Subject: Gripper for our small arms

Hello,

We fit small collaborative arms for machine tending and bin picking. Our customers want an electric gripper with two parallel fingers, a 140 mm stroke and room for 3 kg parts. We would take 500 a year and can pay about 1,300 euros each.

The force should reach 165 N, counted over both jaws (82.5 N each, at the finger seats). A full stroke with the jaws free should take under a second. The same part should come to rest within ±0.1 mm each time. If power fails the part must stay held, and someone must then be able to free it by hand. We also want a stop that people can reach on the gripper itself.

The arm carries 5 kg. Adapter and fingers take 0.5 kg, so the gripper may weigh 1.5 kg. With its jaws shut it must pass a 120 mm wide opening, side fittings included but not the loose cable. It may be 60 mm deep, and 235 mm from foot to jaw tops.

Our flange adapter has cheeks for a 67 mm wide foot. It uses four M4 screws on 59 × 40 mm, with 6 mm hollow dowels, 2 mm proud, round two diagonal screws. Each cheek takes four more M4, 30 mm apart, at 22 and 40 mm above the foot. Our fingers have 6 mm thick backs with two M4 holes 16 mm apart, one above the other, and a 4 mm dowel midway.

The arm supplies 24 V and at most 62 W. We need four inputs with a common, three 24 V outputs and RS-485, all in one cable. The gripper works indoors from −10 to 50 °C, in dust but without washing down.

It will be built by a small machining shop. There is no money for moulds or casting dies, and one fitter assembles at a bench.

Regards

The designer's answer:

**1. What the numbers ask for**

Each jaw must press with 82.5 N at any opening. At rest, 3 kg weighs 29 N, so the two faces hold it by friction alone above 29/165 = 0.18. There is a harder case: a part held off centre in a chuck is met by one finger, which then takes the whole drive. I check the drive parts for that too.

**2. 140 mm of stroke through a 120 mm opening**

Jaws on a straight rail are simple, but each needs 70 mm of rail. That makes 140 mm before any carriage is added, and the rail stays that wide when the jaws shut. I choose two parallelogram linkages that fold upward. The head is 95 mm wide, and stop button and cable gland bring the body to 107 mm.

The links are 75 mm from pivot to pivot and swing from 10.7° inward to 48.4° outward.
- 100 mm links would make the gripper 238 mm tall, over the limit.
- 60 mm links would swing 83°, and the cranks' leverage at both ends would fall to cos 41° = 0.75. With 75 mm it is 0.87.

**3. One motor, two fingers, no brake**

A worm between two wheels also locks. With the driven shafts 37.5 mm from the centre, though, whole wheels would be over 60 mm across and the pair about 138 mm wide, and toothed sectors would need slots for the pivot pins. A ball screw wastes less torque but runs back, so it needs a brake, which costs money and length.

I choose a plain Tr6 × 1 screw. Its nut is a bronze yoke that swings two 24 mm cranks, and each crank turns an outer link. The lead angle is 3.3°, so the screw holds without current while thread friction stays above 0.056. The thread is left-handed, so a 2 mm key in the screw's top end frees a part gripped from outside by turning anticlockwise, and one gripped from inside by turning clockwise.

**4. Force from motor to finger**

The jaws-shut end has the least leverage.

| Stage | Needed | Available |
|---|---|---|
| Finger, shut | 82.5 N × 73.7 mm + 0.22 N m spring = 6.3 N m | 340 N × 24 mm × 0.87 = 7.1 N m |
| Screw, 680 N at friction 0.15 | 680 N × 2.75 mm × tan 12.1° = 0.40 N m, plus the bearing | 0.55 N m at standstill |
| Thrust bearing, 800 N peak | 0.76 × 800 = 608 N | 1,390 N static |

The 0.8 N m between need and supply at the finger is for friction in blocks and bushes. At wider openings leverage rises, and the controller lowers the current to keep to 165 N.

The motor is a 42 mm closed-loop stepper. The next frame, 57 mm, would leave 1.5 mm a side for walls within the 60 mm depth. A stall seen by the encoder shows contact, so the fingers carry no sensor or wire.

**5. Getting the cranks past the pivot pins**

Each inner pivot pin crosses the chamber between its crank's shaft and the screw. The crank is therefore hooked and passes under the pin. One arm lies before the yoke and the other behind it, so both cranks are the same piece.

Steel slide blocks carry the crank pins in ways of the yoke: 340 N / (7 × 4 mm) = 12 MPa, or 24 MPa with one finger. Two 4 mm rods, set on a diagonal, stop the yoke from turning and take its tilt when one finger works alone. That is 680 N × 16.6 mm = 11.3 N m; the rods' bending and drag under it must still be worked out.

**6. Play on one side**

A torsion spring on each crank leans it toward open. The play in thread, blocks and journals then lies on the side of an outside grip. The springs don't load the jaws' own pivots, so those bushes are sized to 0.02 mm of play after pressing in.

**7. Links and jaws**

Each link is one forked piece of 7075, astride the head at one end and the jaw at the other. The outer link is driven through two flats on a 6 mm shaft. At 6.2 N m they bear on its legs with about 130 MPa. One finger at the drive's peak gives at most 800 N × 24 mm = 19.2 N m, or 400 MPa, still under the 500 or so where 7075-T6 yields. Set screws lock shafts and pivot pins in the legs.

A ledge on each jaw stands 6 mm inside the blade, level with the face of your finger backs. The 140 mm therefore lies between finger faces. Two rubber buffers in the yoke make the open stop.

**8. Body, foot and wires**

The lower housing holds the motor, with a wire channel at each side. The head stands on it with a tongue in a slot. Solid corner posts run down to the foot for your four M4 and the dowels. The bottom plate lies between them, sunk 0.3 mm so that it never touches the adapter. With 3 kg held 60 mm beyond the jaw tops and the gripper level, the foot sees about 9.1 N m, fingers not counted, or 9.1/0.040/2 = 114 N on a screw.

The control board lies on the bottom plate, and a thermal pad takes the driver's heat there. Supply and signals need 12 cores, so the plug has 12 pins. The stop button's closed contact holds on both the motor's supply switch and the driver, so it stops the motor without software.

**Making, at 500 a year without moulds or dies**

- Housings, covers, plates: milled from 6061. All but the motor plate are hard anodised, with fitting faces masked. Motor room, board bay and crank chamber get 3.2 mm corners or more, the screw pockets 2.2 mm.
- Links and jaws: milled from 7075, hard anodised. Left and right are the same piece turned round.
- Cranks: milled from 42CrMo4, broached, journals ground.
- Slide blocks: milled from 42CrMo4, ground on all four sides.
- Screw and coupling: turned from 42CrMo4.
- Drive shafts and jaw pins: turned from stainless 420, hardened, ground.
- Yoke: milled from phosphor bronze, thread cut on the lathe.
- Button collar: turned from 6061, hard anodised.
- Springs: coiled wire. Name plate: cut film. Board: a four-layer order.
- Bought: motor with encoder, bearing, 18 bushes, rods, dowel pins, circlips, button, gland, connectors, cable, shim, round nut, buffers, thermal pad, screws.

**Assembly and service**

1. Press in bushes and dowels. With the head on its front, lay in right crank, block, yoke, left block and left crank, then push in the rods and close the rear cover.
2. Wind the screw with its bearing down through the yoke, pick the shim and fit the top cover.
3. Fit links, shafts, pins and jaws.
4. Set the head in the lower housing and tighten four pocket screws.
5. Push motor, coupling and plate up from below. The release key turns the screw until its hexagon drops in.
6. Fit button and gland, plug in the board, close the foot.

A port in the rear cover lets a needle grease screw, rods and blocks. Taking that cover off means pulling the link shafts and pins first.

**Check against the brief**

- Stroke 140 mm: met, 2 × 75 mm × (sin 48.4° + sin 10.7°) = 140 mm.
- 165 N: not shown yet. At the shut end 0.8 N m a finger is left for friction, which has still to be summed; the 800 N peak would leave 2.1 N m. To be tested.
- 3 kg: met at rest with friction above 0.18 and the part gripped at its centre of mass; fast arm moves to be tested. That leaves no margin, and oily metal may give only 0.1, so the fingers for such parts must hold them by shape, not by friction alone. The manual must make that a condition of use; whether your fingers can meet it is a question to you.
- Stroke under 1 s: 23.7 mm / 37 mm/s = 0.64 s, plus acceleration; to be tested.
- ±0.1 mm: to be tested. I estimate that pivot play can tilt a blade by ±0.17°, which is 0.1 mm at its top and more on a longer finger. An inside grip also crosses the drive's play. The pivots' play is taken up on the same side in every outside grip, though, as 82.5 N × 25 mm = 2.1 N m turns each jaw one way, so that tilt should add little scatter. This is to be tested with your longest fingers, and on inside grips too.
- Holding without power: met while thread friction stays above 0.056; under vibration, to be tested.
- Release by hand: to be tested with the jaws nearly shut, where the links leave a bent key only short strokes.
- Stop on the body: met.
- Mass 1.5 kg: to be weighed. My sum of the pieces is 1.43 kg, and the specification states the same.
- Shut width 120 mm: met, 107 mm. Depth 60 mm: met, 56 mm. Height 235 mm: met, 213 mm with the links upright.
- Adapter and finger patterns: met, with a 67 mm foot, M4 on 59 × 40 mm, cheek M4 at 22 and 40 mm, finger M4 16 mm apart, and dowel holes to suit.
- 62 W: not shown, as 62/24 = 2.6 A is only the limit. Motor losses, board and the load on the outputs must be added up, then measured. Signals: met, 5 + 3 + 2 = 10 cores.
- −10 to 50 °C: to be tested. Dust: to be tested; the linkage is open and has no sealing class, though its bushes run dry.
- Price: not costed; due before release, against your 1,300 euros. One motor, no brake, repeated left and right pieces and no dies serve it.
- One fitter: to be tried. One hand lowers each crank while the other winds in its spring; if that fails, a fixture must hold the spring.

The weakest place is the crank's neck. With one finger taking the rated drive, 680 N, I estimate that an arm 6 mm thick would see 540 MPa against a fatigue limit near 460, so it wouldn't stand that without end. The pivot pin above and the chamber wall below leave no room for a higher neck. A broken crank drops the part, so the arms are 9 mm thick instead: 540 × 6/9 = 360 MPa, or 360 × 800/680 = 424 MPa at the drive's peak. That is only 8% under the limit, on an estimate, so notch and twist must be calculated before release, and an endurance test on one finger must still confirm it. With both fingers gripping the neck sees 180 MPa. The thicker arms cost 6 mm of depth in head, tongue, yoke and forks, and leave 0.07 kg of the allowed mass free. Long fingers also raise the force in the links, because each pair of pivots is only 15 mm apart. I need your longest finger's length to check links and pins before release.

Your fingers are not part of the model that follows.

design.py (build123d, millimetres) builds the pieces and their assembly, and ends with product, the parts list, where each made piece names the folder of its shop programs. Its other words: bodies: what moves as one, the first standing still; joins: how the copies of a body hold; joints: a tree, each at 0 in the pose drawn; stops: copies that meet at the end of a range; loops: pins that close a linkage; couples: gears, screws, belts and cables; springs: their two ends; cables: drawn only; order: each copy with the way it comes from, and how far; show: about six seconds of the product at work; stands: false if it is held, hung or bolted down; mounted: what a wall, door or bench holds; yearly: how many are made in a year; spec: the ratings, loads, sizes and flows of such a product; drives: what moves each axis; tools: tool points with their payload; tolerances: datums, sizes and fits that matter, by piece. Part 1 of 2:

FILE: design.py
"""Electric two-finger parallel gripper, 140 mm stroke.

A closed-loop stepper turns a self-locking lead screw. Its nut is a yoke that swings two cranks;
each crank turns the outer link of a parallelogram, which keeps its jaw upright.
A spring on each crank leans it toward open, so that all play in the drive lies on the side of the grip.
"""
import math

from build123d import *


# ---- Linkage. Link angles are measured outward from upright.
STROKE = 140
LINK_L = 75  # pivot to pivot
LINK_POSE = 47
SEAM_Z = 84  # the head stands on the lower housing; heights in the head count from here
SHAFT_X, SHAFT_Z = 37.5, 14  # drive shaft of the outer link
PIVOT_X, PIVOT_Z = 23.5, 19.5  # pivot of the inner link
PIN_D = 6
BUSH_PLAY = 0.02  # every bush is sized after it is pressed in
FLATS_AF, FLATS_TURN = 4.5, 5  # the drive shaft's two flats, and their lean at mid stroke
SHAFT_PRESS, SHAFT_SLIP = 0.01, 0.01  # it is pressed into the crank, and slides through the link
SHAFT_LEAD_IN = 0.4
LEDGE_X = 9.5  # the jaw's ledge, inside its inner pin
SHUT_GAP = 0.1  # between the ledges at the end of the controller's range
LINK_SHUT = math.degrees(math.asin((LEDGE_X + SHUT_GAP / 2 - PIVOT_X) / LINK_L))
LINK_OPEN = math.degrees(math.asin((LEDGE_X + SHUT_GAP / 2 + STROKE / 2 - PIVOT_X) / LINK_L))
LINK_MID = (LINK_SHUT + LINK_OPEN) / 2
PAIR_X, PAIR_Z = SHAFT_X - PIVOT_X, SHAFT_Z - PIVOT_Z  # from an inner pivot to its outer one
LEAD_IN, MOUTH = 0.3, 0.2  # chamfers of bores and spigots, and of small holes
PRESS, SLIP = 0.02, 0.02  # a dowel's holes are reamed so much under, or over
CORNER_R = 3.2  # inside corners of deep pockets

# ---- Screws: thread, then pitch and clearance hole
PITCH = {2: 0.4, 3: 0.5, 4: 0.7}
CLEAR = {2: 2.2, 3: 3.4, 4: 4.5}
SINK_D, SMALL_SINK_D = 6.72, 4.48  # ISO 10642 M3 and M2
TAP_ROOM, REAM_ROOM, REAM_STOCK = 1.3, 1, 0.2  # drilled beyond a blind thread or a reamed hole, and under its size

# ---- Lower housing
FOOT_W, WAIST_W = 67, 78
BODY_D = 48
FOOT_H, WAIST_Z, WAIST_R = 44.5, 50, 4
FLARE_Z, FLARE_R, FLARE_W = 80.5, 3.5, 81.4
SLOPE_Z = 69
NICHE_X, NICHE_Z, NICHE_S, NICHE_R = 15, 74, 11, 2.2  # square pockets of the head's screws
NICHE_WALL = 2.5
MOUNT_X, MOUNT_ZS, MOUNT_DOWEL_Z = 28, (14, 30), 37
MOUNT_DEEP, DOWEL_D = 6, 3
SIDE_Y, SIDE_ZS = 15, (22, 40)  # M4 for the bracket to the robot's flange
PORT_Z, PORT_D = 60, 12
BUTTON_PITCH, GLAND_PITCH, PORT_DEEP = 0.75, 1.5, 13
ROOM_S, ROOM_R, ROOM_H = 44.5, 8.5, 67.5  # motor room
CHANNEL_W, CHANNEL_D = 61, 26  # wire channels beside the motor
BAY_W, BAY_D, BAY_H = 63, 27, 16  # room for the board and its plugs
SLOT_PLAY, SLOT_END_PLAY, SLOT_UNDER = 0.08, 0.1, 0.4  # round the head's tongue

# ---- Mounting face of the foot. The robot's flange adapter bolts to the housing's four corner posts, and two hollow dowels centre and clock it.
FOOT_SCREW_X, FOOT_SCREW_Y, FOOT_THREAD = 29.5, 20, 9.5  # four M4
SLEEVE_D, SLEEVE_DEEP, SLEEVE_FLOOR = 6, 2, 2.5  # H7 seats of the adapter's hollow dowels (centring sleeves for M4), reamed and drilled so deep

# ---- Bottom plate
BOTTOM_W, BOTTOM_D, BOTTOM_T, BOTTOM_R = 64.4, 45.2, 2.5, 4
BOTTOM_CORNER, BOTTOM_Z = 11, 0.3  # it lies between the corner posts, sunk clear of the adapter
REBATE_H = BOTTOM_Z + BOTTOM_T
BOTTOM_PLAY, BOTTOM_RELIEF, BOTTOM_THREAD = 0.2, 0.5, 4.5
BOTTOM_SCREW_D, BOTTOM_SCREW_X, BOTTOM_SCREW_Y, BOTTOM_BOSS_R = 2, 24.25, 15.5, 2
BOTTOM_PAD_X, BOTTOM_PAD_Y = 16, 14.4  # the four corner pads begin here

# ---- Head housing and its rear cover
HEAD_W, HEAD_H, HEAD_TOP_W, HEAD_FOOT_W = 95, 41, 46, 82
HEAD_D = 36
HEAD_CHIN, SHOULDER_ANGLE = 3.5, 30
SHOULDER_Z = HEAD_H - (HEAD_W - HEAD_TOP_W) / 2 * math.tan(math.radians(SHOULDER_ANGLE))
HEAD_WALL = 6  # front wall and rear cover
CHAMBER_D = HEAD_D - 2 * HEAD_WALL
FLOOR_Z, ROOF_Z = -6, 33  # of the crank chamber
CHAMBER = [(31.8, FLOOR_Z), (SHAFT_X + 4.5, SHAFT_Z - 3.2), (SHAFT_X, SHAFT_Z + 6.9), (26, 26), (25, ROOF_Z)]
HUB_ROOM_R = 7.5
BRIDGE_W, COVER_GAP = 52, 0.1  # the bridge over the chamber keeps the head's whole depth
TONGUE_W, TONGUE_D, TONGUE_H, TONGUE_R = 74, 28, 14, 4
NOSE_W, NOSE_H = 59, 17  # the tongue's end, which carries the motor
NICHE_DEEP = (BODY_D - TONGUE_D) / 2 - NICHE_WALL
TONGUE_THREAD = 9
ROD_D, ROD_L, ROD_X, ROD_Y = 4, 52, 10.2, 5.6  # two rods guide the yoke: right rear and left front
ROD_SLIP, ROD_END_PLAY, PUNCH_D = 0.01, 0.2, 3.6  # each stands on a step, over a hole for driving it out
GREASE_Z = 10  # with the jaws open, a needle reaches screw, rods and slide blocks through the rear cover
COVER_SCREWS = [(30.5, 29.5), (41.5, 4.8)]
COVER_DOWEL, COVER_DOWEL_L, COVER_DOWEL_DEEP = (39, 26), 10, 5.5
COVER_THREAD = 6
LABEL_W, LABEL_H, LABEL_Z = 35, 14.5, 12.25
LABEL_T, LABEL_PLAY = 0.3, 0.2

# ---- Top cover
TOP_T, TOP_EDGE = 4, 0.5
TOP_LEAN = 8  # degrees, at both ends
TOP_SCREW_X, TOP_SCREW_Y = 17, 7
TOP_HOLE_D = 11  # for the key of the manual release
TOP_SEAT_D = 17.1

# ---- Links
OUTER_W, OUTER_BOSS_R = 9, 7
INNER_W, INNER_BOSS_R = 9.5, 6
EYE_R = 5.5  # at the jaw
KNEE_X, KNEE_Z, KNEE_R = 4, 33, 18
NECK_R = 4.2
FORK_D, TIP_D = 56, 22  # at the rated grip, 6.2 N m, the shaft's flats bear on the legs with 130 MPa
TAPER_END, TAPER_R = 55, 20
CROTCH_Z, CROTCH_D, CROTCH_R = 43, 21.5, 5.5
TIP_SLOT_L = 11.5
SIDE_PLAY = 0.2
LOCK_D, OUTER_LOCK_L, INNER_LOCK_L = 3, 4, 3  # a set screw in each leg locks it on its shaft or pin
OUTER_LOCK_TURN, INNER_LOCK_TURN = LINK_MID - FLATS_TURN, -90  # on a flat, and at the link's end

# ---- Jaws, from the inner pin
BLADE_T, BLADE_TOP = 7, 34.5
BLADE_D, JAW_WEB = 16, 13
LEDGE_Z, LEDGE_H, LEDGE_BACK = 7, 3.7, 4.7
CAP_GAP, CAP_T, CAP_L = 0.5, 3.2, 11.1  # the cap over the links' eyes
JAW_WAIST_R = 6
FINGER_Z, FINGER_PITCH, FINGER_DOWEL_D = 21, 16, 4  # two M4 and a dowel for the fingers

# ---- Pins and bushes
CLIP_6 = dict(groove=5.7, slot=0.8, t=0.7, lug=2.7, back=1.3, gap=1.5)  # DIN 471 6 x 0.7
CLIP_TURNS = (105, 45, 180, 280)  # of the circlips' gaps: right outer and inner pin, then left
JAW_PIN_L, PIVOT_PIN_L, PIN_CHAMFER = 25.6, 55, 0.4
BUSH_OD, BUSH_L, FLANGE_D, FLANGE_T = 7, 6, 11, 0.5
JOURNAL_D, JOURNAL_BUSH_OD = 10, 12
FORK_GAP = HEAD_D + 2 * FLANGE_T + SIDE_PLAY

# ---- Crank, slide blocks and yoke. The right crank's arm lies before the yoke, the left one's behind it.
CRANK_L, CRANK_T, ARM_Y = 24, 9, 2.7  # the arm begins so far from the middle plane
CRANK_ROOT_R, CRANK_TIP_R, CRANK_BOSS_D, CRANK_HUB_D = 5, 4, 13, 11
BELLY_L, BELLY_ANGLE = 17.5, 31.5  # the crank dips under the inner pivot pin
HOOK_W, HOOK_FROM, HOOK_ARC = 7.2, 9, 50
HUB_PLAY = 0.2
CRANK_POSE, CRANK_SWING = LINK_POSE - LINK_MID, LINK_OPEN - LINK_MID
CRANK_PIN_D, CRANK_PIN_L, CRANK_PIN_OUT = 4, 10, 5
BLOCK_S, BLOCK_T, BLOCK_PLAY, BLOCK_CORNER = 8, 5, 0.03, 0.5  # it bears on the yoke with 12 MPa
BLOCK_BUSH_OD, BLOCK_BUSH_L = 5.5, 4
YOKE_W, YOKE_D, YOKE_ABOVE, YOKE_BELOW = 40, 23.4, 6.7, 7.5  # above and below the crank pins
YOKE_H = YOKE_ABOVE + YOKE_BELOW
ARM_GAP, ROD_PLAY, WELL_D, WELL_DEEP = 0.3, 0.03, 10, 1  # the well clears the screw's collar and keeps grease
WAY_X = SHAFT_X - CRANK_L - BLOCK_S / 2 - ARM_GAP  # the yoke's core ends here, and the blocks' ways begin
STEP_DEEP, WAY_DEEP = YOKE_D / 2 - ARM_Y + ARM_GAP, YOKE_D / 2 + ARM_Y
WAY_R = 0.5  # at the root of the way's flanges; the block's edges are chamfered as much
BUFFER_D, BUFFER_L, BUFFER_X, BUFFER_Y = 3, 4, 14.6, 5.2  # the open stop
BUFFER_HOLE_D, BUFFER_DEEP = 2.9, 3.55

# ---- Torsion spring on each crank's hub: 110 N mm open, 220 shut, against 42 from the finger's weight
WIRE_D, COIL_R, COIL_PITCH, COIL_TURNS, WIRE_BEND_R = 1.3, 6.55, 1.35, 6, 2.6  # whole turns
SPRING_PRELOAD = 60  # degrees
HEEL_FROM, HEEL_ANGLE = 280, 249  # the leg on the chamber's wall: where it leaves the coil, and which way
TOE_R, TOE_ANGLE, TOE_L, TOE_HOLE_D, TOE_GAP = 11, 212, 6, 1.6, 1.7  # the leg that is hooked in the crank

# ---- Lead screw Tr6 x 1, its bearing and coupling. The thread is left-handed, so that the key releases anticlockwise.
SCREW_D, LEAD, SCREW_ROOT_D, NUT_BORE, NUT_ROOT_D = 6, 1, 4.7, 5, 6.3
FLANK, THREAD_PLAY = 15, 0.06
THREAD_PITCH_D, THREAD_FLOOR_D = SCREW_D - LEAD / 2, SCREW_ROOT_D + 0.02
THRUST = (6, 17, 9, 9, 14.6)  # double-row angular contact bearing 30/6-2RS: bore, outside, width, inner ring, seals
SEAL_GAP, SEAL_SINK = 0.1, 0.3
THRUST_Z, THRUST_LIP_D = 34, 15
SHIM, SHIM_T = (11, 17), 0.2  # DIN 988, picked from 0.1 to 0.5 to take up the outer ring's end play
SHIM_Z = THRUST_Z + THRUST[2]
TOP_SEAT_DEEP = SHIM_Z + SHIM_T - HEAD_H
LOCK_NUT_D, LOCK_NUT_T, LOCK_NUT_PITCH, LOCK_NUT_SLOT = 8, 2, 0.5, (1, 0.8)
SCREW_Z = -12  # its lower end
SCREW_L = SHIM_Z + LOCK_NUT_T - SCREW_Z
HEX_AF, HEX_L, HEX_PLAY, HEX_LEAD_IN = 4, 7, 0.06, 0.5
THREAD_TO = 42.5
COLLAR_D, COLLAR_T = 8.5, 1.5
RELIEF_D, RELIEF_W, FINE_THREAD_L = 5.3, 0.8, 2.5  # under the lock nut's thread
KEY_AF, KEY_PLAY, KEY_DEEP, KEY_DRILL = 2, 0.06, 2.5, 4  # manual release
COUPLING_D, COUPLING_L, COUPLING_BORE_L, COUPLING_MOUTH_D = 14, 12, 5.5, 5.4
COUPLING_Z, COUPLING_SCREW_Z, COUPLING_SCREW_L, COUPLING_ROOM_D = 2.3, 2.7, 4, 15  # its lower end from the motor's face, and its set screws from that end
COUPLING_SCREW_TURNS = (0, 90)  # the first bears on the shaft's flat

# ---- Motor (NEMA 17) and its plate
MOTOR_S, MOTOR_L, MOTOR_CORNER, MOTOR_FRONT, MOTOR_REAR = 42.3, 48, 4.5, 8, 9
MOTOR_PITCH, MOTOR_THREAD, PILOT_D, PILOT_H = 31, 5, 22, 2
MOTOR_SHAFT_D, MOTOR_SHAFT_L, MOTOR_FLAT, ROTOR_D = 5, 7.5, 2, 26
MOTOR_LEAD_Z = -42.5  # the leads come out at the motor's rear end
ENCODER_D, ENCODER_H, DISC_D = 30, 8, 24
PLATE_T, PLATE_GAP, PILOT_DEEP = 3.5, 0.3, 2.2  # the motor room's walls lead the plate to its place
PLATE_S, PLATE_R = ROOM_S - 2 * PLATE_GAP, ROOM_R - PLATE_GAP
WING_D, WING_R, WING_ROOT_R = 20, 5, 2.1
SPIGOT_D, SPIGOT_H, SPIGOT_PLAY, REGISTER_H = 18, 1.5, 0.03, 2
WING_SCREW_X, WING_SCREW_Y, WING_THREAD = 25.8, 6.5, 7.5
MOTOR_Z = SEAM_Z - NOSE_H - PLATE_T

# ---- Stop button, cable gland, plug
RING_D, RING_L, RING_BORE = 18, 6.5, 12.2
BEZEL_D, BEZEL_H, CAP_D, CAP_RISE = 16.5, 5, 10, 2
BARREL_L, LUG_L, LUG_Y, BUTTON_TRAVEL = 15, 4, 2.5, 1.5
CABLE_D = 6
GLAND_AF, GLAND_HEX_L, GLAND_X, GLAND_D, GLAND_NUT_AF = 15, 3, 8, 11, 12
GLAND_NUT_Z, GLAND_DROP = 9, 19
GLAND_THREAD_L = 6
PLUG_AT, PLUG_YAW, PLUG_TILT = (-22, -39, 7.5), -20, -1.8
BOOT_L, BOOT_D, BOOT_NECK_D = 8.5, 15, 12.5
PLUG_STEPS = [(14, 19), (15.5, 2), (14, 1), (16.5, 2.5), (15, 1), (17, 6.5), (16, 5), (14.5, 4), (13, 6.5)]  # diameter, length
PLUG_BORE, PLUG_DEEP = 11, 7

# ---- Control board
BOARD_S, BOARD_W, BOARD_D, BOARD_T, BOARD_R = 43, 62, 26, 1.6, 3
BOARD_SCREW, BOARD_THREAD = 18.5, 2
DRIVER_AT, PAD_S, PAD_R = (-9, 5.5), 14, 2.5  # the motor driver lies over the thermal pad
PAD_T, PAD_SINK = 1.5, 0.7  # the board squeezes the pad by a fifth
# Headers: middle of the body, then its width, length and height
HEADERS = {"power": ((26, 7.5), (7, 8, 6)), "signal": ((27.5, -5), (3, 12, 4.3)), "motor": ((-26, DRIVER_AT[1]), (7, 12, 6)),
           "encoder": ((-26.7, -7.2), (3, 10, 4.3)), "stop": ((-21.3, -7.2), (3, 4, 4.3))}
HEADER_WALL, HEADER_FLOOR, PLUG_PROUD = 0.5, 1, 2
FOLD_LOW, FOLD_HIGH = 26, 44  # spare length of the leads, folded in the channels so that the board comes out plugged in

BOTTOM = (Align.CENTER, Align.CENTER, Align.MIN)
TOP = (Align.CENTER, Align.CENTER, Align.MAX)


def sin(angle):
    return math.sin(math.radians(angle))


def cos(angle):
    return math.cos(math.radians(angle))


def both(points):
    """The points and their mirror images across x = 0."""
    return [(side * x, z) for x, z in points for side in (1, -1)]


def corners(x, y):
    return both([(x, y), (x, -y)])


def diagonal(x, y):
    """A point, and the same turned half round the screw's axis."""
    return [(x, y), (-x, -y)]


def polar(radius, angle):
    return Vector(cos(angle), sin(angle)) * radius


def symmetric(half):
    """A whole outline from its right half, which runs upward."""
    return [*half, *((-x, z) for x, z in reversed(half))]


def front(y):
    """A plane at y that looks to the front, with x to the right and z up."""
    return Plane.XZ.offset(-y)


def rear(y):
    return Plane((0, y, 0), x_dir=(-1, 0, 0), z_dir=(0, 1, 0))


def under(z):
    return Plane((0, 0, z), x_dir=(1, 0, 0), z_dir=(0, 0, -1))


def flank(side, x):
    return Plane((side * x, 0, 0), x_dir=(0, side, 0), z_dir=(side, 0, 0))


def near(vertices, points, reach=0.01):
    return [v for v in vertices if any(math.dist((v.X, v.Y), p) < reach for p in points)]


def hole(d, depth):
    """A hole that goes down from the current locations."""
    Cylinder(d / 2, depth, align=TOP, mode=Mode.SUBTRACT)


def bore(d, depth, lead_in=LEAD_IN):
    """A hole with a lead-in."""
    hole(d, depth)
    Cone(d / 2, d / 2 + lead_in, lead_in, align=TOP, mode=Mode.SUBTRACT)


def tapped(d, depth):
    """A blind thread with the drilled hole under it, at the current locations."""
    bore(d, depth, MOUTH)
    hole(d - PITCH[d], depth + TAP_ROOM)


def dowel_hole(d, depth):
    """Reamed, with the drilled hole under it."""
    bore(d, depth, MOUTH)
    hole(round(d - REAM_STOCK, 1), depth + REAM_ROOM)


def countersunk(depth, d=3, head_d=SINK_D):
    bore(CLEAR[d], depth, (head_d - CLEAR[d]) / 2)


def hexagon(across_flats):
    with BuildSketch() as outline:
        RegularPolygon(across_flats / 2, 6, major_radius=False)
    return outline.sketch


# ======== Housings ========

def body_outline():
    foot, waist, flare = FOOT_W / 2, WAIST_W / 2, FLARE_W / 2
    with BuildSketch() as outline:
        Polygon(*symmetric([(foot, 0), (foot, FOOT_H), (waist, WAIST_Z), (waist, FLARE_Z), (flare, FLARE_Z), (flare, SEAM_Z)]), align=None)
        with Locations(*both([(waist + FLARE_R, FLARE_Z)])):
            Circle(FLARE_R, mode=Mode.SUBTRACT)
        fillet(near(outline.vertices(), both([(foot, FOOT_H)])), WAIST_R)
        fillet(near(outline.vertices(), both([(waist, WAIST_Z)])), WAIST_R / 2)
    return outline.sketch


def cross(size, width, depth, radius):
    """The plan of the rooms in the lower housing: a square, and a channel at each side."""
    with BuildSketch() as plan:
        RectangleRounded(size, size, radius)
        RectangleRounded(width, depth, radius)
    return plan.sketch


def bottom_outline(play=0):
    with BuildSketch() as outline:
        Rectangle(BOTTOM_W + play, BOTTOM_D + play)
        chamfer(outline.vertices(), BOTTOM_CORNER)
        fillet(outline.vertices(), BOTTOM_R)
    return outline.sketch


def make_lower_housing():
    with BuildPart() as housing:
        with BuildSketch(Plane.XZ):
            add(body_outline())
        extrude(amount=BODY_D / 2, both=True)
        with BuildSketch(Plane.YZ):
            Polygon(*symmetric([(BODY_D / 2, 0), (BODY_D / 2, SLOPE_Z), (HEAD_D / 2, SEAM_Z)]), align=None)
        extrude(amount=FLARE_W, both=True, mode=Mode.INTERSECT)
        # motor room, board bay and the rebate of the bottom plate
        extrude(cross(ROOM_S, CHANNEL_W, CHANNEL_D, ROOM_R), amount=ROOM_H, mode=Mode.SUBTRACT)
        extrude(cross(ROOM_S, BAY_W, BAY_D, CORNER_R), amount=BAY_H, mode=Mode.SUBTRACT)
        extrude(bottom_outline(BOTTOM_PLAY), amount=REBATE_H, mode=Mode.SUBTRACT)
        chamfer(housing.faces().sort_by(Axis.Z)[0].inner_wires()[0].edges(), MOUTH)
        with Locations(under(REBATE_H)), Locations(*corners(BOTTOM_SCREW_X, BOTTOM_SCREW_Y)):
            tapped(BOTTOM_SCREW_D, BOTTOM_THREAD)
        # foot: threads and dowel seats for the flange adapter
        with Locations(under(0)):
            with Locations(*corners(FOOT_SCREW_X, FOOT_SCREW_Y)):
                tapped(4, FOOT_THREAD)
            with Locations(*diagonal(FOOT_SCREW_X, FOOT_SCREW_Y)):
                bore(SLEEVE_D, SLEEVE_DEEP, MOUTH)
                hole(SLEEVE_D - REAM_STOCK, SLEEVE_FLOOR)
        # slot for the head's tongue
        for width, depth in ((TONGUE_W + SLOT_END_PLAY, TONGUE_H), (NOSE_W + 2 * SLOT_UNDER, NOSE_H)):
            with BuildSketch(Plane.XY.offset(SEAM_Z)):
                RectangleRounded(width, TONGUE_D + SLOT_PLAY, TONGUE_R)
            extrude(amount=-depth - SLOT_UNDER, mode=Mode.SUBTRACT)
        chamfer(housing.faces().sort_by(Axis.Z)[-1].inner_wires()[0].edges(), LEAD_IN)
        # front and rear: screw pockets and mounting holes
        for face in (front(-BODY_D / 2), rear(BODY_D / 2)):
            with BuildSketch(face):
                with Locations(*both([(NICHE_X, NICHE_Z)])):
                    RectangleRounded(NICHE_S, NICHE_S, NICHE_R)
            extrude(amount=-NICHE_DEEP, mode=Mode.SUBTRACT)
            with Locations(face):
                with Locations(*both([(NICHE_X, NICHE_Z)])):
                    hole(CLEAR[4], BODY_D / 2)
                with Locations(*both([(MOUNT_X, z) for z in MOUNT_ZS])):
                    tapped(4, MOUNT_DEEP)
                with Locations(*both([(MOUNT_X, MOUNT_DOWEL_Z)])):
                    dowel_hole(DOWEL_D, MOUNT_DEEP - REAM_ROOM)
        # sides: ports of button and gland, bracket holes
        for side in (1, -1):
            with Locations(flank(side, WAIST_W / 2)), Locations((0, PORT_Z)):
                bore(PORT_D, PORT_DEEP)
            with Locations(flank(side, FOOT_W / 2)), Locations(*both([(SIDE_Y, z) for z in SIDE_ZS])):
                tapped(4, MOUNT_DEEP)
    return housing.part


def bottom_pads():
    with BuildSketch() as pads:
        with Locations(*corners(BOTTOM_PAD_X + BOTTOM_W / 4, BOTTOM_PAD_Y + BOTTOM_D / 4)):
            RectangleRounded(BOTTOM_W / 2, BOTTOM_D / 2, PAD_R)
    return pads.sketch


def bottom_seats():
    """The corner pads, each with a boss round its screw."""
    screws = corners(BOTTOM_SCREW_X, BOTTOM_SCREW_Y)
    with BuildSketch() as seats:
        add(bottom_pads())
        with Locations(*screws):
            Circle(BOTTOM_BOSS_R)
        fillet(near(seats.vertices(), screws, BOTTOM_BOSS_R + 0.1), PAD_R)
    return seats.sketch


def make_bottom_plate():
    with BuildPart() as plate:
        extrude(bottom_outline(), amount=BOTTOM_T)
        with BuildSketch(Plane.XY.offset(BOTTOM_T)):  # all but the corner pads stands clear of the board
            Rectangle(BOTTOM_W + 2, BOTTOM_D + 2)
            add(bottom_seats(), mode=Mode.SUBTRACT)
        extrude(amount=-BOTTOM_RELIEF, mode=Mode.SUBTRACT)
        with BuildSketch(Plane.XY.offset(BOTTOM_T - BOTTOM_RELIEF)):  # nest of the thermal pad
            with Locations(DRIVER_AT):
                RectangleRounded(PAD_S + BOTTOM_PLAY, PAD_S + BOTTOM_PLAY, PAD_R)
        extrude(amount=-PAD_SINK, mode=Mode.SUBTRACT)
        with Locations(under(0)), Locations(*corners(BOTTOM_SCREW_X, BOTTOM_SCREW_Y)):
            countersunk(BOTTOM_T, BOTTOM_SCREW_D, SMALL_SINK_D)
        with Locations(*[(x, y, BOTTOM_T) for x, y in corners(BOARD_SCREW, BOARD_SCREW)]):
            Hole(BOARD_THREAD / 2)
    return plate.part


def head_outline():
    with BuildSketch() as outline:
        Polygon(*symmetric([(HEAD_FOOT_W / 2, 0), (HEAD_W / 2, HEAD_CHIN), (HEAD_W / 2, SHOULDER_Z), (HEAD_TOP_W / 2, HEAD_H)]), align=None)
    return outline.sketch


def chamber_outline():
    with BuildSketch() as outline:
        Polygon(*symmetric(CHAMBER), align=None)
        with Locations(*both([(SHAFT_X, SHAFT_Z)])):
            Circle(HUB_ROOM_R)
        fillet(outline.vertices().filter_by(lambda v: v.Y < 0 or v.Y > SHAFT_Z + HUB_ROOM_R + 1), CORNER_R)
    return outline.sketch


def bridge_outline(gap=0):
    with BuildSketch() as outline:
        with Locations((0, HEAD_H)):
            RectangleRounded(BRIDGE_W + 2 * gap, 2 * (HEAD_H - ROOF_Z + gap), CORNER_R + gap)
    return outline.sketch


def make_head_housing():
    with BuildPart() as head:
        with BuildSketch(Plane.XZ):
            add(head_outline())
        extrude(amount=HEAD_D / 2, both=True)
        for width, height in ((TONGUE_W, TONGUE_H), (NOSE_W, NOSE_H)):
            with BuildSketch():
                RectangleRounded(width, TONGUE_D, TONGUE_R)
            extrude(amount=-height)
        chamfer(head.faces().sort_by(Axis.Z)[0].edges(), LEAD_IN)
        # seat of the rear cover, and crank chamber
        with BuildSketch(rear(HEAD_D / 2)):
            with Locations((0, FLOOR_Z)):
                Rectangle(HEAD_W + 2, 2 * HEAD_H, align=(Align.CENTER, Align.MIN))
            add(bridge_outline(), mode=Mode.SUBTRACT)
        extrude(amount=-HEAD_WALL, mode=Mode.SUBTRACT)
        with BuildSketch(rear(CHAMBER_D / 2)):
            add(chamber_outline())
        extrude(amount=-CHAMBER_D, mode=Mode.SUBTRACT)
        with Locations(rear(CHAMBER_D / 2)):
            with Locations(*both(COVER_SCREWS)):
                tapped(3, COVER_THREAD)
            with Locations(*both([COVER_DOWEL])):
                dowel_hole(DOWEL_D - PRESS, COVER_DOWEL_DEEP)
        # front: bush seats, name plate recess, threads of the pocket screws
        with Locations(front(-HEAD_D / 2)):
            with Locations(*both([(SHAFT_X, SHAFT_Z)])):
                bore(JOURNAL_BUSH_OD, HEAD_WALL)
            with Locations(*both([(PIVOT_X, PIVOT_Z)])):
                bore(BUSH_OD, HEAD_WALL)
        with Locations(front(-TONGUE_D / 2), rear(TONGUE_D / 2)), Locations(*both([(NICHE_X, NICHE_Z - SEAM_Z)])):
            bore(4, TONGUE_THREAD, MOUTH)
            hole(4 - PITCH[4], TONGUE_D)
        with BuildSketch(front(-HEAD_D / 2)):
            with Locations((0, LABEL_Z)):
                SlotOverall(LABEL_W + LABEL_PLAY, LABEL_H + LABEL_PLAY)
        extrude(amount=-LABEL_T, mode=Mode.SUBTRACT)
        # from above: the bearing's seat and the rods' holes; from below: the coupling's room and the motor plate's register
        with Locations((0, 0, HEAD_H)):
            bore(THRUST[1], HEAD_H - THRUST_Z)
            hole(THRUST_LIP_D, HEAD_H - ROOF_Z)
            with Locations(*corners(TOP_SCREW_X, TOP_SCREW_Y)):
                bore(3, HEAD_H - ROOF_Z, MOUTH)
            with Locations(*diagonal(ROD_X, ROD_Y)):
                bore(ROD_D + ROD_SLIP, ROD_L + ROD_END_PLAY)
                hole(PUNCH_D, HEAD_H + NOSE_H)
        with Locations(under(-NOSE_H)):
            bore(SPIGOT_D, REGISTER_H)
            hole(COUPLING_ROOM_D, NOSE_H + FLOOR_Z)
            with Locations(*corners(WING_SCREW_X, WING_SCREW_Y)):
                tapped(3, WING_THREAD)
    return head.part


def cover_outline():
    with BuildSketch() as outline:
        add(head_outline())
        Rectangle(HEAD_W, 2 * COVER_GAP, mode=Mode.SUBTRACT)
        add(bridge_outline(COVER_GAP), mode=Mode.SUBTRACT)
    return outline.sketch


def make_head_cover():
    with BuildPart() as cover:
        with BuildSketch(rear(0)):
            add(cover_outline())
        extrude(amount=HEAD_WALL)
        with Locations(rear(HEAD_WALL)):
            with Locations(*both([(SHAFT_X, SHAFT_Z)])):
                bore(JOURNAL_BUSH_OD, HEAD_WALL)
            with Locations(*both([(PIVOT_X, PIVOT_Z)])):
                bore(BUSH_OD, HEAD_WALL)
            with Locations(*both(COVER_SCREWS)):
                countersunk(HEAD_WALL)
            with Locations((0, GREASE_Z)):
                bore(3, HEAD_WALL, (SINK_D - 3) / 2)
        with Locations(front(0)), Locations(*both([COVER_DOWEL])):
            bore(DOWEL_D + SLIP, HEAD_WALL, MOUTH)
    return cover.part


def make_top_cover():
    with BuildPart() as cover:
        with BuildSketch(Plane.XZ):
            Polygon(*symmetric([(HEAD_TOP_W / 2, 0), (HEAD_TOP_W / 2 - TOP_T * math.tan(math.radians(TOP_LEAN)), TOP_T)]), align=None)
        extrude(amount=HEAD_D / 2, both=True)
        chamfer(cover.edges().group_by(Axis.Z)[-1].filter_by(Axis.X), TOP_EDGE)
        with Locations((0, 0, TOP_T)):
            bore(TOP_HOLE_D, TOP_T)
            with Locations(*corners(TOP_SCREW_X, TOP_SCREW_Y)):
                countersunk(TOP_T)
        with Locations(under(0)):  # it centres on the thrust bearing and holds its outer ring down
            bore(TOP_SEAT_D, TOP_SEAT_DEEP)
    return cover.part


def motor_plate_outline():
    with BuildSketch() as outline:
        RectangleRounded(PLATE_S, PLATE_S, PLATE_R)
        RectangleRounded(NOSE_W, WING_D, WING_R)
        fillet(near(outline.vertices(), corners(PLATE_S / 2, WING_D / 2)), WING_ROOT_R)
    return outline.sketch


def make_motor_plate():
    with BuildPart() as plate:
        extrude(motor_plate_outline(), amount=PLATE_T)
        Cylinder((SPIGOT_D - SPIGOT_PLAY) / 2, PLATE_T + SPIGOT_H, align=BOTTOM)
        chamfer(plate.edges().sort_by(Axis.Z)[-1], LEAD_IN)
        with Locations(under(0)):
            bore(PILOT_D + SPIGOT_PLAY, PILOT_DEEP)
            Hole(COUPLING_ROOM_D / 2)
            with Locations(*corners(WING_SCREW_X, WING_SCREW_Y)):
                hole(CLEAR[3], PLATE_T)
        with Locations((0, 0, PLATE_T)), GridLocations(MOTOR_PITCH, MOTOR_PITCH, 2, 2):
            countersunk(PLATE_T)
    return plate.part


def make_button_collar():
    with BuildPart() as collar:
        Cylinder(RING_D / 2, RING_L, align=BOTTOM)
        Hole(RING_BORE / 2)
        chamfer(collar.edges().filter_by(GeomType.CIRCLE), LEAD_IN)
    return collar.part


def make_name_plate():
    with BuildPart() as plate:
        with BuildSketch():
            SlotOverall(LABEL_W, LABEL_H)
        extrude(amount=LABEL_T)
    return plate.part


# ======== Fingers ========

def link_outline(width, boss_r):
    """From the base pivot at the origin, over the knee, to the jaw pin."""
    with BuildSketch() as outline:
        with BuildLine():
            FilletPolyline((0, 0), (KNEE_X, KNEE_Z), (0, LINK_L), radius=KNEE_R)
            offset(amount=width / 2)
        make_face()
        Circle(boss_r)
        with Locations((0, LINK_L)):
            Circle(EYE_R)
        necks = [v for v in outline.vertices() if min(v.Y, LINK_L - v.Y) > 1 and abs(v.Y - KNEE_Z) > KNEE_R]
        fillet(necks, NECK_R)
    return outline.sketch


def fork_outline():
    """A link seen along its width: a wide fork astride the head, a narrow one astride the jaw."""
    start, end = -OUTER_BOSS_R - 1, LINK_L + EYE_R + 1
    wide, narrow = FORK_GAP / 2, (JAW_WEB + SIDE_PLAY) / 2 + FLANGE_T
    taper = [(FORK_D / 2, KNEE_Z), (TIP_D / 2, TAPER_END)]
    splay, crotch, root = (wide, KNEE_Z - 1.5), (CROTCH_D / 2, CROTCH_Z), (narrow, LINK_L - TIP_SLOT_L)
    with BuildSketch() as outline:
        Polygon(*symmetric([(FORK_D / 2, start), *taper, (TIP_D / 2, end)]), align=None)
        Polygon(*symmetric([(wide, start), splay, crotch]), align=None, mode=Mode.SUBTRACT)
        Polygon(*symmetric([root, (narrow, end)]), align=None, mode=Mode.SUBTRACT)
        for points, radius in ((taper, TAPER_R), ([splay], TAPER_R), ([crotch], CROTCH_R), ([root], CORNER_R)):
            fillet(near(outline.vertices(), both(points)), radius)
    return outline.sketch


def two_flats(more=0):
    with BuildSketch() as section:
        Circle((PIN_D + more) / 2)
        Rectangle(FLATS_AF + more, 2 * PIN_D, mode=Mode.INTERSECT)
    return section.sketch


def forked_link(width, boss_r):
    with BuildPart() as link:
        with BuildSketch(Plane.XZ):
            add(link_outline(width, boss_r))
        extrude(amount=FORK_D / 2, both=True)
        with BuildSketch(Plane.YZ):
            add(fork_outline())
        extrude(amount=2 * OUTER_BOSS_R, both=True, mode=Mode.INTERSECT)
        with Locations(front(-TIP_D / 2), rear(TIP_D / 2)), Locations((0, LINK_L)):
            bore(PIN_D, TIP_D / 2, MOUTH)
    return link.part


def lock_planes(turn, radius):
    """Square to the set screw of each leg, so far from the base pivot."""
    way = Vector(cos(turn), 0, sin(turn))
    return [Plane(way * radius + Vector(0, side * (FORK_D + FORK_GAP) / 4, 0), x_dir=(0, 1, 0), z_dir=way) for side in (-1, 1)]


def make_outer_link():
    with BuildPart() as link:
        add(forked_link(OUTER_W, OUTER_BOSS_R))
        with BuildSketch(Plane.XZ):
            add(two_flats(SHAFT_PRESS + SHAFT_SLIP), rotation=OUTER_LOCK_TURN)
        extrude(amount=FORK_D, both=True, mode=Mode.SUBTRACT)
        sides = link.faces().filter_by(Plane.XZ).group_by(Axis.Y)
        chamfer([edge for face in sides[0] + sides[-1] for edge in face.inner_wires().edges()], LEAD_IN)
        with Locations(*lock_planes(OUTER_LOCK_TURN, OUTER_BOSS_R)):
            hole(LOCK_D, OUTER_BOSS_R)
    return link.part


def make_inner_link():
    with BuildPart() as link:
        add(forked_link(INNER_W, INNER_BOSS_R))
        with Locations(front(-FORK_D / 2), rear(FORK_D / 2)):
            bore(PIN_D + SLIP, FORK_D / 2)
        with Locations(*lock_planes(INNER_LOCK_TURN, INNER_BOSS_R)):
            hole(LOCK_D, INNER_BOSS_R)
    return link.part


def jaw_slope():
    """The jaw's back falls from its ledge to the outer eye: the way along it, and the way into the jaw."""
    to_eye = Vector(PAIR_X - LEDGE_BACK, PAIR_Z - LEDGE_Z)
    along = to_eye.normalized().rotate(Axis.Z, math.degrees(math.asin(EYE_R / to_eye.length)))
    return along, along.rotate(Axis.Z, -90)


def jaw_outline():
    along, inward = jaw_slope()
    eye, pair = Vector(PAIR_X, PAIR_Z), Vector(PAIR_X, PAIR_Z).length
    chin = Vector(-LEDGE_X, LEDGE_Z - LEDGE_H)
    chin_end = chin.normalized().rotate(Axis.Z, math.degrees(math.acos(EYE_R / chin.length))) * EYE_R
    down = eye.normalized().rotate(Axis.Z, -90) * math.sqrt((EYE_R + JAW_WAIST_R) ** 2 - pair**2 / 4)
    waist = eye / 2 + down
    with BuildSketch() as outline:
        Polygon(chin, chin_end, (0, 0), waist, eye, eye - inward * EYE_R, (LEDGE_BACK, LEDGE_Z), (-LEDGE_X, LEDGE_Z), align=None)
        with Locations(waist):
            Circle(JAW_WAIST_R, mode=Mode.SUBTRACT)
        with Locations((0, 0), eye):
            Circle(EYE_R)
    return outline.sketch


def cap_outline():
    """What keeps the jaw's whole depth: the ledge, and a lip that follows the links' eyes."""
    along, inward = jaw_slope()
    back, clear = Vector(LEDGE_BACK, LEDGE_Z), EYE_R + CAP_GAP
    lean = LINK_OPEN - math.degrees(math.atan2(KNEE_X, LINK_L - KNEE_Z))
    touch = Vector(-cos(lean), sin(lean)) * clear
    past = touch - Vector(sin(lean), cos(lean)) * 2 * clear
    tip = back + along * CAP_L
    with BuildSketch() as outline:
        Polygon(past, touch, back + inward * CAP_T, tip + inward * CAP_T, tip - inward * 5, (tip.X, BLADE_TOP + 1), (past.X, BLADE_TOP + 1), align=None)
        with Locations((0, 0), (PAIR_X, PAIR_Z)):
            Circle(clear, mode=Mode.SUBTRACT)
    return outline.sketch


def make_jaw():
    with BuildPart() as jaw:
        with BuildSketch(Plane.XZ):
            add(jaw_outline())
        extrude(amount=JAW_WEB / 2, both=True)
        with BuildSketch(Plane.XZ):
            add(jaw_outline())
            add(cap_outline(), mode=Mode.INTERSECT)
        extrude(amount=TIP_D / 2, both=True)
        with Locations((0, 0, LEDGE_Z)):
            Box(BLADE_T, BLADE_D, BLADE_TOP - LEDGE_Z, align=BOTTOM)
        for face, outward in ((front(-JAW_WEB / 2), 1), (rear(JAW_WEB / 2), -1)):
            with Locations(face), Locations((0, 0), (outward * PAIR_X, PAIR_Z)):
                bore(BUSH_OD, JAW_WEB / 2)
        with Locations(flank(-1, BLADE_T / 2)), Locations((0, FINGER_Z)):
            bore(FINGER_DOWEL_D, BLADE_T, MOUTH)
            with GridLocations(0, FINGER_PITCH, 1, 2):
                bore(4, BLADE_T, MOUTH)
    return jaw.part


def make_drive_shaft():
    with BuildPart() as shaft:
        extrude(two_flats(SHAFT_PRESS), amount=FORK_D / 2, both=True)
        chamfer(shaft.faces().filter_by(Plane.XY).edges(), SHAFT_LEAD_IN)
    return shaft.part


def make_jaw_pin():
    with BuildPart() as pin:
        Cylinder(PIN_D / 2, JAW_PIN_L)
        chamfer(pin.edges().filter_by(GeomType.CIRCLE), LEAD_IN)
        with BuildSketch(Plane.XZ):
            with Locations(*[(CLIP_6["groove"] / 2, side * (TIP_D + SIDE_PLAY + CLIP_6["slot"]) / 2) for side in (1, -1)]):
                Rectangle(1, CLIP_6["slot"], align=(Align.MIN, Align.CENTER))
        revolve(axis=Axis.Z, mode=Mode.SUBTRACT)
    return pin.part


# ======== Drive ========

def crank_outline():
    """At mid stroke, pointing to -x. The hook passes under the inner link's pin."""
    discs = [(Vector(0, 0), CRANK_ROOT_R), (Vector(-CRANK_L, 0), CRANK_TIP_R), (Vector(-cos(BELLY_ANGLE), -sin(BELLY_ANGLE)) * BELLY_L, CRANK_TIP_R)]
    rim = []
    for (a, ra), (b, rb) in zip(discs, discs[1:] + discs[:1]):
        out = (b - a).normalized().rotate(Axis.Z, -math.degrees(math.acos((ra - rb) / (b - a).length)))
        rim += [a + out * ra, b + out * rb]
    hook_r = math.hypot(PAIR_X, PAIR_Z)
    with BuildSketch() as outline:
        Polygon(*rim, align=None)
        for centre, radius in discs:
            with Locations(centre):
                Circle(radius)
        Circle(CRANK_BOSS_D / 2)
        with BuildLine(mode=Mode.PRIVATE) as way:
            CenterArc((0, 0), hook_r, 180 + HOOK_FROM, -HOOK_ARC)
        SlotArc(way.wire(), HOOK_W, mode=Mode.SUBTRACT)
        fillet(outline.vertices().filter_by(lambda v: v.Y > 3 and abs(math.hypot(v.X, v.Y) - hook_r) < HOOK_W / 2 + 0.1), 1)
        fillet(outline.vertices().filter_by(lambda v: v.X < 0 and abs(v.Y) > 1 and abs(math.hypot(v.X, v.Y) - CRANK_BOSS_D / 2) < 0.01), CORNER_R)
    return outline.sketch


def make_crank():
    half = HEAD_D / 2 + FLANGE_T
    with BuildPart() as crank:
        with BuildSketch(front(-ARM_Y)):
            add(crank_outline())
        extrude(amount=CRANK_T)
        Cylinder(CRANK_HUB_D / 2, CHAMBER_D - HUB_PLAY, rotation=(90, 0, 0))
        Cylinder((JOURNAL_D - BUSH_PLAY) / 2, 2 * half, rotation=(90, 0, 0))
        chamfer(crank.edges().filter_by(lambda e: abs(abs(e.center().Y) - half) < 0.01), LEAD_IN)
        with Locations(front(-half), rear(half)):  # a cone leads the shaft's flats in
            bore(FLATS_AF, half, (PIN_D - FLATS_AF) / 2 + LEAD_IN)
        with BuildSketch(Plane.XZ):
            add(two_flats(), rotation=-FLATS_TURN)
        extrude(amount=half, both=True, mode=Mode.SUBTRACT)
        with Locations(rear(-ARM_Y)), Locations((CRANK_L, 0)):
            bore(CRANK_PIN_D - PRESS, CRANK_T, MOUTH)
        with Locations(front(-ARM_Y - CRANK_T)), Locations(polar(TOE_R, TOE_ANGLE)):
            hole(TOE_HOLE_D, CRANK_T)
    return crank.part


def block_outline(more=0):
    with BuildSketch() as outline:
        Rectangle(BLOCK_S - BLOCK_PLAY + more, BLOCK_S - BLOCK_PLAY + more)
        chamfer(outline.vertices(), BLOCK_CORNER + more)
    return outline.sketch


def make_slide_block():
    with BuildPart() as block:
        extrude(block_outline(), amount=BLOCK_T / 2, both=True)
        chamfer(block.faces().filter_by(Plane.XY).edges(), WAY_R)
        with Locations(Plane.XY.offset(BLOCK_T / 2), under(-BLOCK_T / 2)):
            bore(BLOCK_BUSH_OD, BLOCK_T / 2, MOUTH)
    return block.part


def spring_coil():
    """The angle that the coil runs through as it is fitted, and the heights of its ends. It lies about z, which points at the crank's arm."""
    toe_from = TOE_ANGLE - CRANK_POSE - math.degrees(math.acos(COIL_R / TOE_R))
    angle = 360 * COIL_TURNS + (toe_from - HEEL_FROM) % 360
    return angle, ARM_Y - TOE_GAP - COIL_PITCH * angle / 360, ARM_Y - TOE_GAP


def spring_heel():
    """From its tip on the chamber's sloping wall, over a bend, to the coil."""
    low, high = (Vector(*point) - Vector(SHAFT_X, SHAFT_Z) for point in CHAMBER[:2])
    outward, way = (high - low).normalized().rotate(Axis.Z, -90), polar(1, HEEL_ANGLE)
    bend = polar(COIL_R + WIRE_BEND_R, HEEL_FROM) + polar(WIRE_BEND_R, HEEL_ANGLE - 90)
    tip = bend + way * ((low - bend).dot(outward) - WIRE_D / 2) / way.dot(outward)
    return [point + Vector(0, 0, spring_coil()[1]) for point in (tip, bend, polar(COIL_R, HEEL_FROM))]


def spring_toe():
    """From the coil, round a corner, to its tip in the crank's hole."""
    angle, _, top = spring_coil()
    hook = polar(TOE_R, TOE_ANGLE - CRANK_POSE)
    return [polar(COIL_R, HEEL_FROM + angle) + Vector(0, 0, top), hook + Vector(0, 0, top), hook + Vector(0, 0, top + WIRE_BEND_R + TOE_L)]


def make_crank_spring():
    (_, bottom, top), (tip, bend, coil) = spring_coil(), spring_heel()
    with BuildLine() as heel:
        Line(tip, bend)
        TangentArc(bend, coil, tangent=bend - tip)
    with BuildLine() as toe:
        FilletPolyline(*spring_toe(), radius=WIRE_BEND_R)
    with BuildPart() as spring:
        with BuildSketch(Plane.XY.offset(bottom - WIRE_D / 2 - 0.02)):
            Circle(COIL_R + WIRE_D / 2 + 0.02)
            Circle(COIL_R - WIRE_D / 2 - 0.02, mode=Mode.SUBTRACT)
        extrude(amount=top - bottom + WIRE_D + 0.04)
        for leg in (heel.wire(), toe.wire()):
            with BuildSketch(Plane(leg @ 0, z_dir=leg % 0)):
                Circle(WIRE_D / 2)
            sweep(path=leg)
    return spring.part


def groove_width(d, inward):
    """Of the trapezoidal thread at a diameter: half a lead at the pitch diameter, and the play more in the nut."""
    widening = (d - THREAD_PITCH_D) * math.tan(math.radians(FLANK))
    return LEAD / 2 + (THREAD_PLAY - widening if inward else widening)


def thread_turn(inner_d, outer_d, inward):
    """One left-hand turn of the thread's groove."""
    edge = [(d / 2, groove_width(d, inward) / 2) for d in (inner_d, outer_d)]
    with BuildPart() as turn:
        with BuildSketch(Plane.XZ):
            Polygon(*[(r, -h) for r, h in edge], *reversed(edge), align=None)
        with BuildLine():
            Helix(LEAD, LEAD, THREAD_PITCH_D / 2, lefthand=True)
        sweep(is_frenet=True)
    return turn.part


def yoke_outline():
    with BuildSketch() as outline:
        with Locations((0, (YOKE_ABOVE - YOKE_BELOW) / 2)):
            RectangleRounded(YOKE_W, YOKE_H, 1)
    return outline.sketch


def way_outline():
    """The way of a slide block, open at the yoke's end."""
    with BuildSketch() as outline:
        with Locations((YOKE_W / 2, 0)):
            SlotCenterToCenter(YOKE_W - 2 * WAY_X, BLOCK_S)
    return outline.sketch

def block_way():
    with BuildPart() as way:
        extrude(way_outline(), amount=-WAY_DEEP)
        fillet(way.faces().sort_by(Axis.Z)[0].edges(), WAY_R)
    return way.part


def make_yoke_nut():
    groove, way = thread_turn(NUT_BORE - 0.2, NUT_ROOT_D, inward=True), block_way()
    with BuildPart() as yoke:
        with BuildSketch(Plane.XZ):
            add(yoke_outline())
        extrude(amount=YOKE_D / 2, both=True)
        for face in (front(-YOKE_D / 2), rear(YOKE_D / 2)):  # each has a step for a crank's arm, and in it the way of its block
            with BuildSketch(face):
                with Locations((WAY_X, 0)):
                    Rectangle(YOKE_W, 2 * YOKE_H, align=(Align.MIN, Align.CENTER))
            extrude(amount=-STEP_DEEP, mode=Mode.SUBTRACT)
            with Locations(face):
                add(way, mode=Mode.SUBTRACT)
        with Locations((0, 0, YOKE_ABOVE)):
            hole(WELL_D, WELL_DEEP)
            hole(NUT_BORE, YOKE_H)
            with Locations(*diagonal(ROD_X, ROD_Y)):
                bore(ROD_D + ROD_PLAY, YOKE_H, MOUTH)
            with Locations(*diagonal(BUFFER_X, BUFFER_Y)):
                bore(BUFFER_HOLE_D, BUFFER_DEEP, MOUTH)
        for k in range(-math.ceil(YOKE_BELOW / LEAD) - 1, math.ceil(YOKE_ABOVE / LEAD)):
            with Locations((0, 0, k * LEAD)):
                add(groove, mode=Mode.SUBTRACT)
    return yoke.part


def lead_screw_profile():
    """Radius and height, from the hexagon's end up to the top."""
    seat_z, relief_z, end = THRUST_Z - SCREW_Z, SCREW_L - FINE_THREAD_L, SCREW_L
    root, crest, seat, relief = SCREW_ROOT_D / 2, SCREW_D / 2, THRUST[0] / 2, RELIEF_D / 2
    return [(root - HEX_LEAD_IN, 0), (root, HEX_LEAD_IN), (root, HEX_L), (crest, HEX_L + crest - root), (crest, THREAD_TO), (root, THREAD_TO),
            (root, seat_z - COLLAR_T), (COLLAR_D / 2, seat_z - COLLAR_T), (COLLAR_D / 2, seat_z), (seat, seat_z),
            (seat, relief_z - RELIEF_W), (relief, relief_z - RELIEF_W), (relief, relief_z), (seat, relief_z), (seat, end - LEAD_IN), (seat - LEAD_IN, end)]


def make_lead_screw():
    groove = thread_turn(THREAD_FLOOR_D, SCREW_D + 0.2, inward=False)
    with BuildPart() as screw:
        with BuildSketch(Plane.XZ):
            Polygon((0, 0), *lead_screw_profile(), (0, SCREW_L), align=None)
        revolve(axis=Axis.Z)
        with BuildSketch():
            Circle(SCREW_D)
            add(hexagon(HEX_AF - HEX_PLAY), mode=Mode.SUBTRACT)
        extrude(amount=HEX_L, mode=Mode.SUBTRACT)
        with Locations((0, 0, SCREW_L)):
            hole(KEY_AF, KEY_DRILL)
        with BuildSketch(Plane.XY.offset(SCREW_L)):
            add(hexagon(KEY_AF + KEY_PLAY))
        extrude(amount=-KEY_DEEP, mode=Mode.SUBTRACT)
        for k in range(math.floor(HEX_L / LEAD) - 1, math.ceil(THREAD_TO / LEAD)):
            with Locations((0, 0, k * LEAD)):
                add(groove, mode=Mode.SUBTRACT)
    return screw.part


def make_coupling():
    with BuildPart() as coupling:
        Cylinder(COUPLING_D / 2, COUPLING_L, align=BOTTOM)
        chamfer(coupling.edges().filter_by(GeomType.CIRCLE), LEAD_IN)
        with Locations(under(0)):
            bore(MOTOR_SHAFT_D, COUPLING_BORE_L)
            hole(MOTOR_SHAFT_D - REAM_STOCK, COUPLING_BORE_L + REAM_ROOM / 2)
        with Locations((0, 0, COUPLING_L)):  # a cone leads the screw's hexagon in
            bore(HEX_AF, COUPLING_L, (COUPLING_MOUTH_D - HEX_AF) / 2)
        extrude(hexagon(HEX_AF), amount=COUPLING_L, mode=Mode.SUBTRACT)
        with Locations(*[Rot(0, 0, turn) for turn in COUPLING_SCREW_TURNS]), Locations(flank(1, COUPLING_D / 2)), Locations((0, COUPLING_SCREW_Z)):
            hole(3, COUPLING_D / 2)
    return coupling.part


def board_outline():
    with BuildSketch() as outline:
        add(cross(BOARD_S, BOARD_W, BOARD_D, BOARD_R))
        fillet(near(outline.vertices(), corners(BOARD_S / 2, BOARD_D / 2)), 1)
    return outline.sketch


def make_control_board():
    with BuildPart() as board:
        extrude(board_outline(), amount=BOARD_T)
        with GridLocations(2 * BOARD_SCREW, 2 * BOARD_SCREW, 2, 2):
            Hole(CLEAR[2] / 2)
    return board.part


# ======== Bought parts ========

def key_socket(top, across, depth):
    with BuildPart() as socket:
        with BuildSketch(Plane.XY.offset(top)):
            add(hexagon(across))
        extrude(amount=-depth)
    return socket.part


def make_cap_screw(d, length, head_d, key):
    """ISO 4762"""
    with BuildPart() as screw:
        Cylinder(head_d / 2, d, align=BOTTOM)
        Cylinder(d / 2, length, align=TOP)
        ends = screw.edges().filter_by(GeomType.CIRCLE).sort_by(Axis.Z)
        chamfer([ends[0], ends[-1]], 0.1 * d)
        add(key_socket(d, key, 0.55 * d), mode=Mode.SUBTRACT)
    return screw.part


def make_countersunk_screw(length, d=3, head_d=SINK_D, key=2):
    """ISO 10642"""
    with BuildPart() as screw:
        Cylinder(d / 2, length, align=TOP)
        chamfer(screw.edges().sort_by(Axis.Z)[0], 0.1 * d)
        Cone(d / 2, head_d / 2, (head_d - d) / 2, align=TOP)
        add(key_socket(0, key, 0.65 * key), mode=Mode.SUBTRACT)
    return screw.part


def make_set_screw(length):
    """ISO 4026 M3"""
    with BuildPart() as screw:
        Cylinder(3 / 2, length, align=TOP)
        chamfer(screw.edges().sort_by(Axis.Z)[0], 0.36)
        add(key_socket(0, 1.5, 0.39 * length), mode=Mode.SUBTRACT)
    return screw.part


def make_lock_nut():
    width, depth = LOCK_NUT_SLOT
    with BuildPart() as nut:
        Cylinder(LOCK_NUT_D / 2, LOCK_NUT_T, align=BOTTOM)
        chamfer(nut.edges().sort_by(Axis.Z)[-1], LEAD_IN)
        Hole(THRUST[0] / 2)
        with Locations((0, 0, LOCK_NUT_T)):
            Box(LOCK_NUT_D, width, depth, align=TOP, mode=Mode.SUBTRACT)
    return nut.part


def make_dowel(d, length):
    with BuildPart() as dowel:
        Cylinder(d / 2, length, align=BOTTOM)
        chamfer(dowel.edges().filter_by(GeomType.CIRCLE), min(0.1 * d, PIN_CHAMFER))
    return dowel.part


def make_circlip(groove, slot, t, lug, back, gap):
    inner, lug_w, eye = groove / 2, 2.4, 1.2
    across = (gap + lug_w) / 2
    with BuildPart() as clip:
        with BuildSketch():
            with Locations((0, 0.2 * back)):
                Circle(inner + 0.8 * back)
            with Locations(*both([(across, -0.6 * inner)])):
                Rectangle(lug_w, inner + lug, align=(Align.CENTER, Align.MAX))
            Circle(inner + lug, mode=Mode.INTERSECT)
            Circle(inner, mode=Mode.SUBTRACT)
            Rectangle(gap, inner + 2 * lug, align=(Align.CENTER, Align.MAX), mode=Mode.SUBTRACT)
            with Locations(*both([(across, -math.sqrt((inner + lug - eye) ** 2 - across**2))])):
                Circle(eye / 2, mode=Mode.SUBTRACT)
        extrude(amount=t)
    return clip.part


def make_ring(inside, outside, width):
    """A bearing's inner ring or a plain bush, standing on z = 0."""
    with BuildPart() as ring:
        Cylinder(outside / 2, width, align=BOTTOM)
        Hole(inside / 2)
        chamfer(ring.edges().filter_by(GeomType.CIRCLE), 0.15)
    return ring.part


def make_sealed_ring(_, outside, width, inner_ring, seals):
    """A ball bearing's outer ring, with its balls and seals as one solid"""
    with BuildPart() as ring:
        add(make_ring(inner_ring + SEAL_GAP, outside, width))
        with Locations(Plane.XY.offset(width), under(0)):
            hole(seals, SEAL_SINK)
    return ring.part


def make_shim(inside, outside):
    with BuildPart() as shim:
        Cylinder(outside / 2, SHIM_T, align=BOTTOM)
        Hole(inside / 2)
    return shim.part


def make_buffer():
    with BuildPart() as buffer:
        Cylinder(BUFFER_D / 2, BUFFER_L, align=BOTTOM)
    return buffer.part


def make_flanged_bush():
    with BuildPart() as bush:
        Cylinder(FLANGE_D / 2, FLANGE_T, align=BOTTOM)
        Cylinder(BUSH_OD / 2, BUSH_L - FLANGE_T, align=TOP)
        chamfer(bush.edges().sort_by(Axis.Z)[0], 0.2)
        Hole((PIN_D + BUSH_PLAY) / 2)
    return bush.part


def motor_slice(top, height):
    with BuildPart() as piece:
        with Locations((0, 0, top)):
            Box(MOTOR_S, MOTOR_S, height, align=TOP)
        chamfer(piece.edges().filter_by(Axis.Z), MOTOR_CORNER)
    return piece.part


def make_motor_front_cap():
    with BuildPart() as cap:
        add(motor_slice(0, MOTOR_FRONT))
        Cylinder(PILOT_D / 2, PILOT_H, align=BOTTOM)
        chamfer(cap.edges().sort_by(Axis.Z)[-1], LEAD_IN)
        Hole(MOTOR_SHAFT_D / 2 + 0.03)
        with GridLocations(MOTOR_PITCH, MOTOR_PITCH, 2, 2):
            hole(3, MOTOR_THREAD)
    return cap.part


def make_motor_stator():
    """Laminations and windings as one solid"""
    with BuildPart() as stator:
        add(motor_slice(-MOTOR_FRONT, MOTOR_L - MOTOR_FRONT - MOTOR_REAR))
        Hole(ROTOR_D / 2 + 0.1)
    return stator.part


def make_motor_rear_cap():
    with BuildPart() as cap:
        add(motor_slice(MOTOR_REAR - MOTOR_L, MOTOR_REAR))
        Hole(MOTOR_SHAFT_D / 2 + 0.03)
        with Locations((-MOTOR_S / 2, 0, MOTOR_LEAD_Z)):
            Box(2, 9, 2.7, mode=Mode.SUBTRACT)  # where the leads come out
    return cap.part


def make_motor_rotor():
    with BuildPart() as rotor:
        with Locations((0, 0, MOTOR_SHAFT_L)):
            Cylinder(MOTOR_SHAFT_D / 2, MOTOR_SHAFT_L + MOTOR_L + ENCODER_H - 2, align=TOP)
        chamfer(rotor.edges().sort_by(Axis.Z)[-1], LEAD_IN)
        with Locations((MOTOR_FLAT, 0, COUPLING_Z)):
            Box(MOTOR_SHAFT_D, MOTOR_SHAFT_D, MOTOR_SHAFT_L, align=(Align.MIN, Align.CENTER, Align.MIN), mode=Mode.SUBTRACT)
        with Locations((0, 0, -MOTOR_FRONT - 0.1)):
            Cylinder(ROTOR_D / 2, MOTOR_L - MOTOR_FRONT - MOTOR_REAR - 0.2, align=TOP)
    return rotor.part


def make_encoder():
    with BuildPart() as case:
        Cylinder(ENCODER_D / 2, ENCODER_H, align=TOP)
        chamfer(case.edges().sort_by(Axis.Z)[0], 1)
        hole(DISC_D + 2, ENCODER_H - 1.2)
    return case.part


def make_encoder_disc():
    with BuildPart() as disc:
        with Locations((0, 0, -2)):
            Cylinder(MOTOR_SHAFT_D, ENCODER_H - 4, align=TOP)
            Cylinder(DISC_D / 2, 0.6, align=TOP)
        Hole(MOTOR_SHAFT_D / 2)
    return disc.part


def make_button_body():
    with BuildPart() as body:
        Cylinder(BEZEL_D / 2, BEZEL_H, align=BOTTOM)
        fillet(body.edges().sort_by(Axis.Z)[-1], 2.8)
        Cylinder(PORT_D / 2, BARREL_L, align=TOP)
        with Locations((0, 0, BEZEL_H)):
            hole(CAP_D + 0.1, BEZEL_H - 0.5)
        with Locations((0, LUG_Y, -BARREL_L), (0, -LUG_Y, -BARREL_L)):
            Box(2, 0.5, LUG_L, align=TOP)
    return body.part


def make_button_cap():
    skirt = BEZEL_H - 0.5 - BUTTON_TRAVEL
    with BuildPart() as cap:
        with BuildSketch(Plane.XZ):
            with BuildLine():
                Polyline((0, CAP_RISE), (0, -skirt), (CAP_D / 2, -skirt), (CAP_D / 2, 0.7))
                TangentArc((0, CAP_RISE), (CAP_D / 2, 0.7), tangent=(1, 0))
            make_face()
        revolve(axis=Axis.Z)
    return cap.part


def make_gland_nipple():
    with BuildPart() as nipple:
        with BuildSketch(Plane.YZ):
            add(hexagon(GLAND_AF), rotation=30)
        extrude(amount=GLAND_HEX_L)
        with BuildSketch(Plane.YZ):
            Circle(PORT_D / 2)
        extrude(amount=-GLAND_THREAD_L)
        with Locations(Plane.YZ):
            Hole(CABLE_D / 2 + 0.5)
    return nipple.part
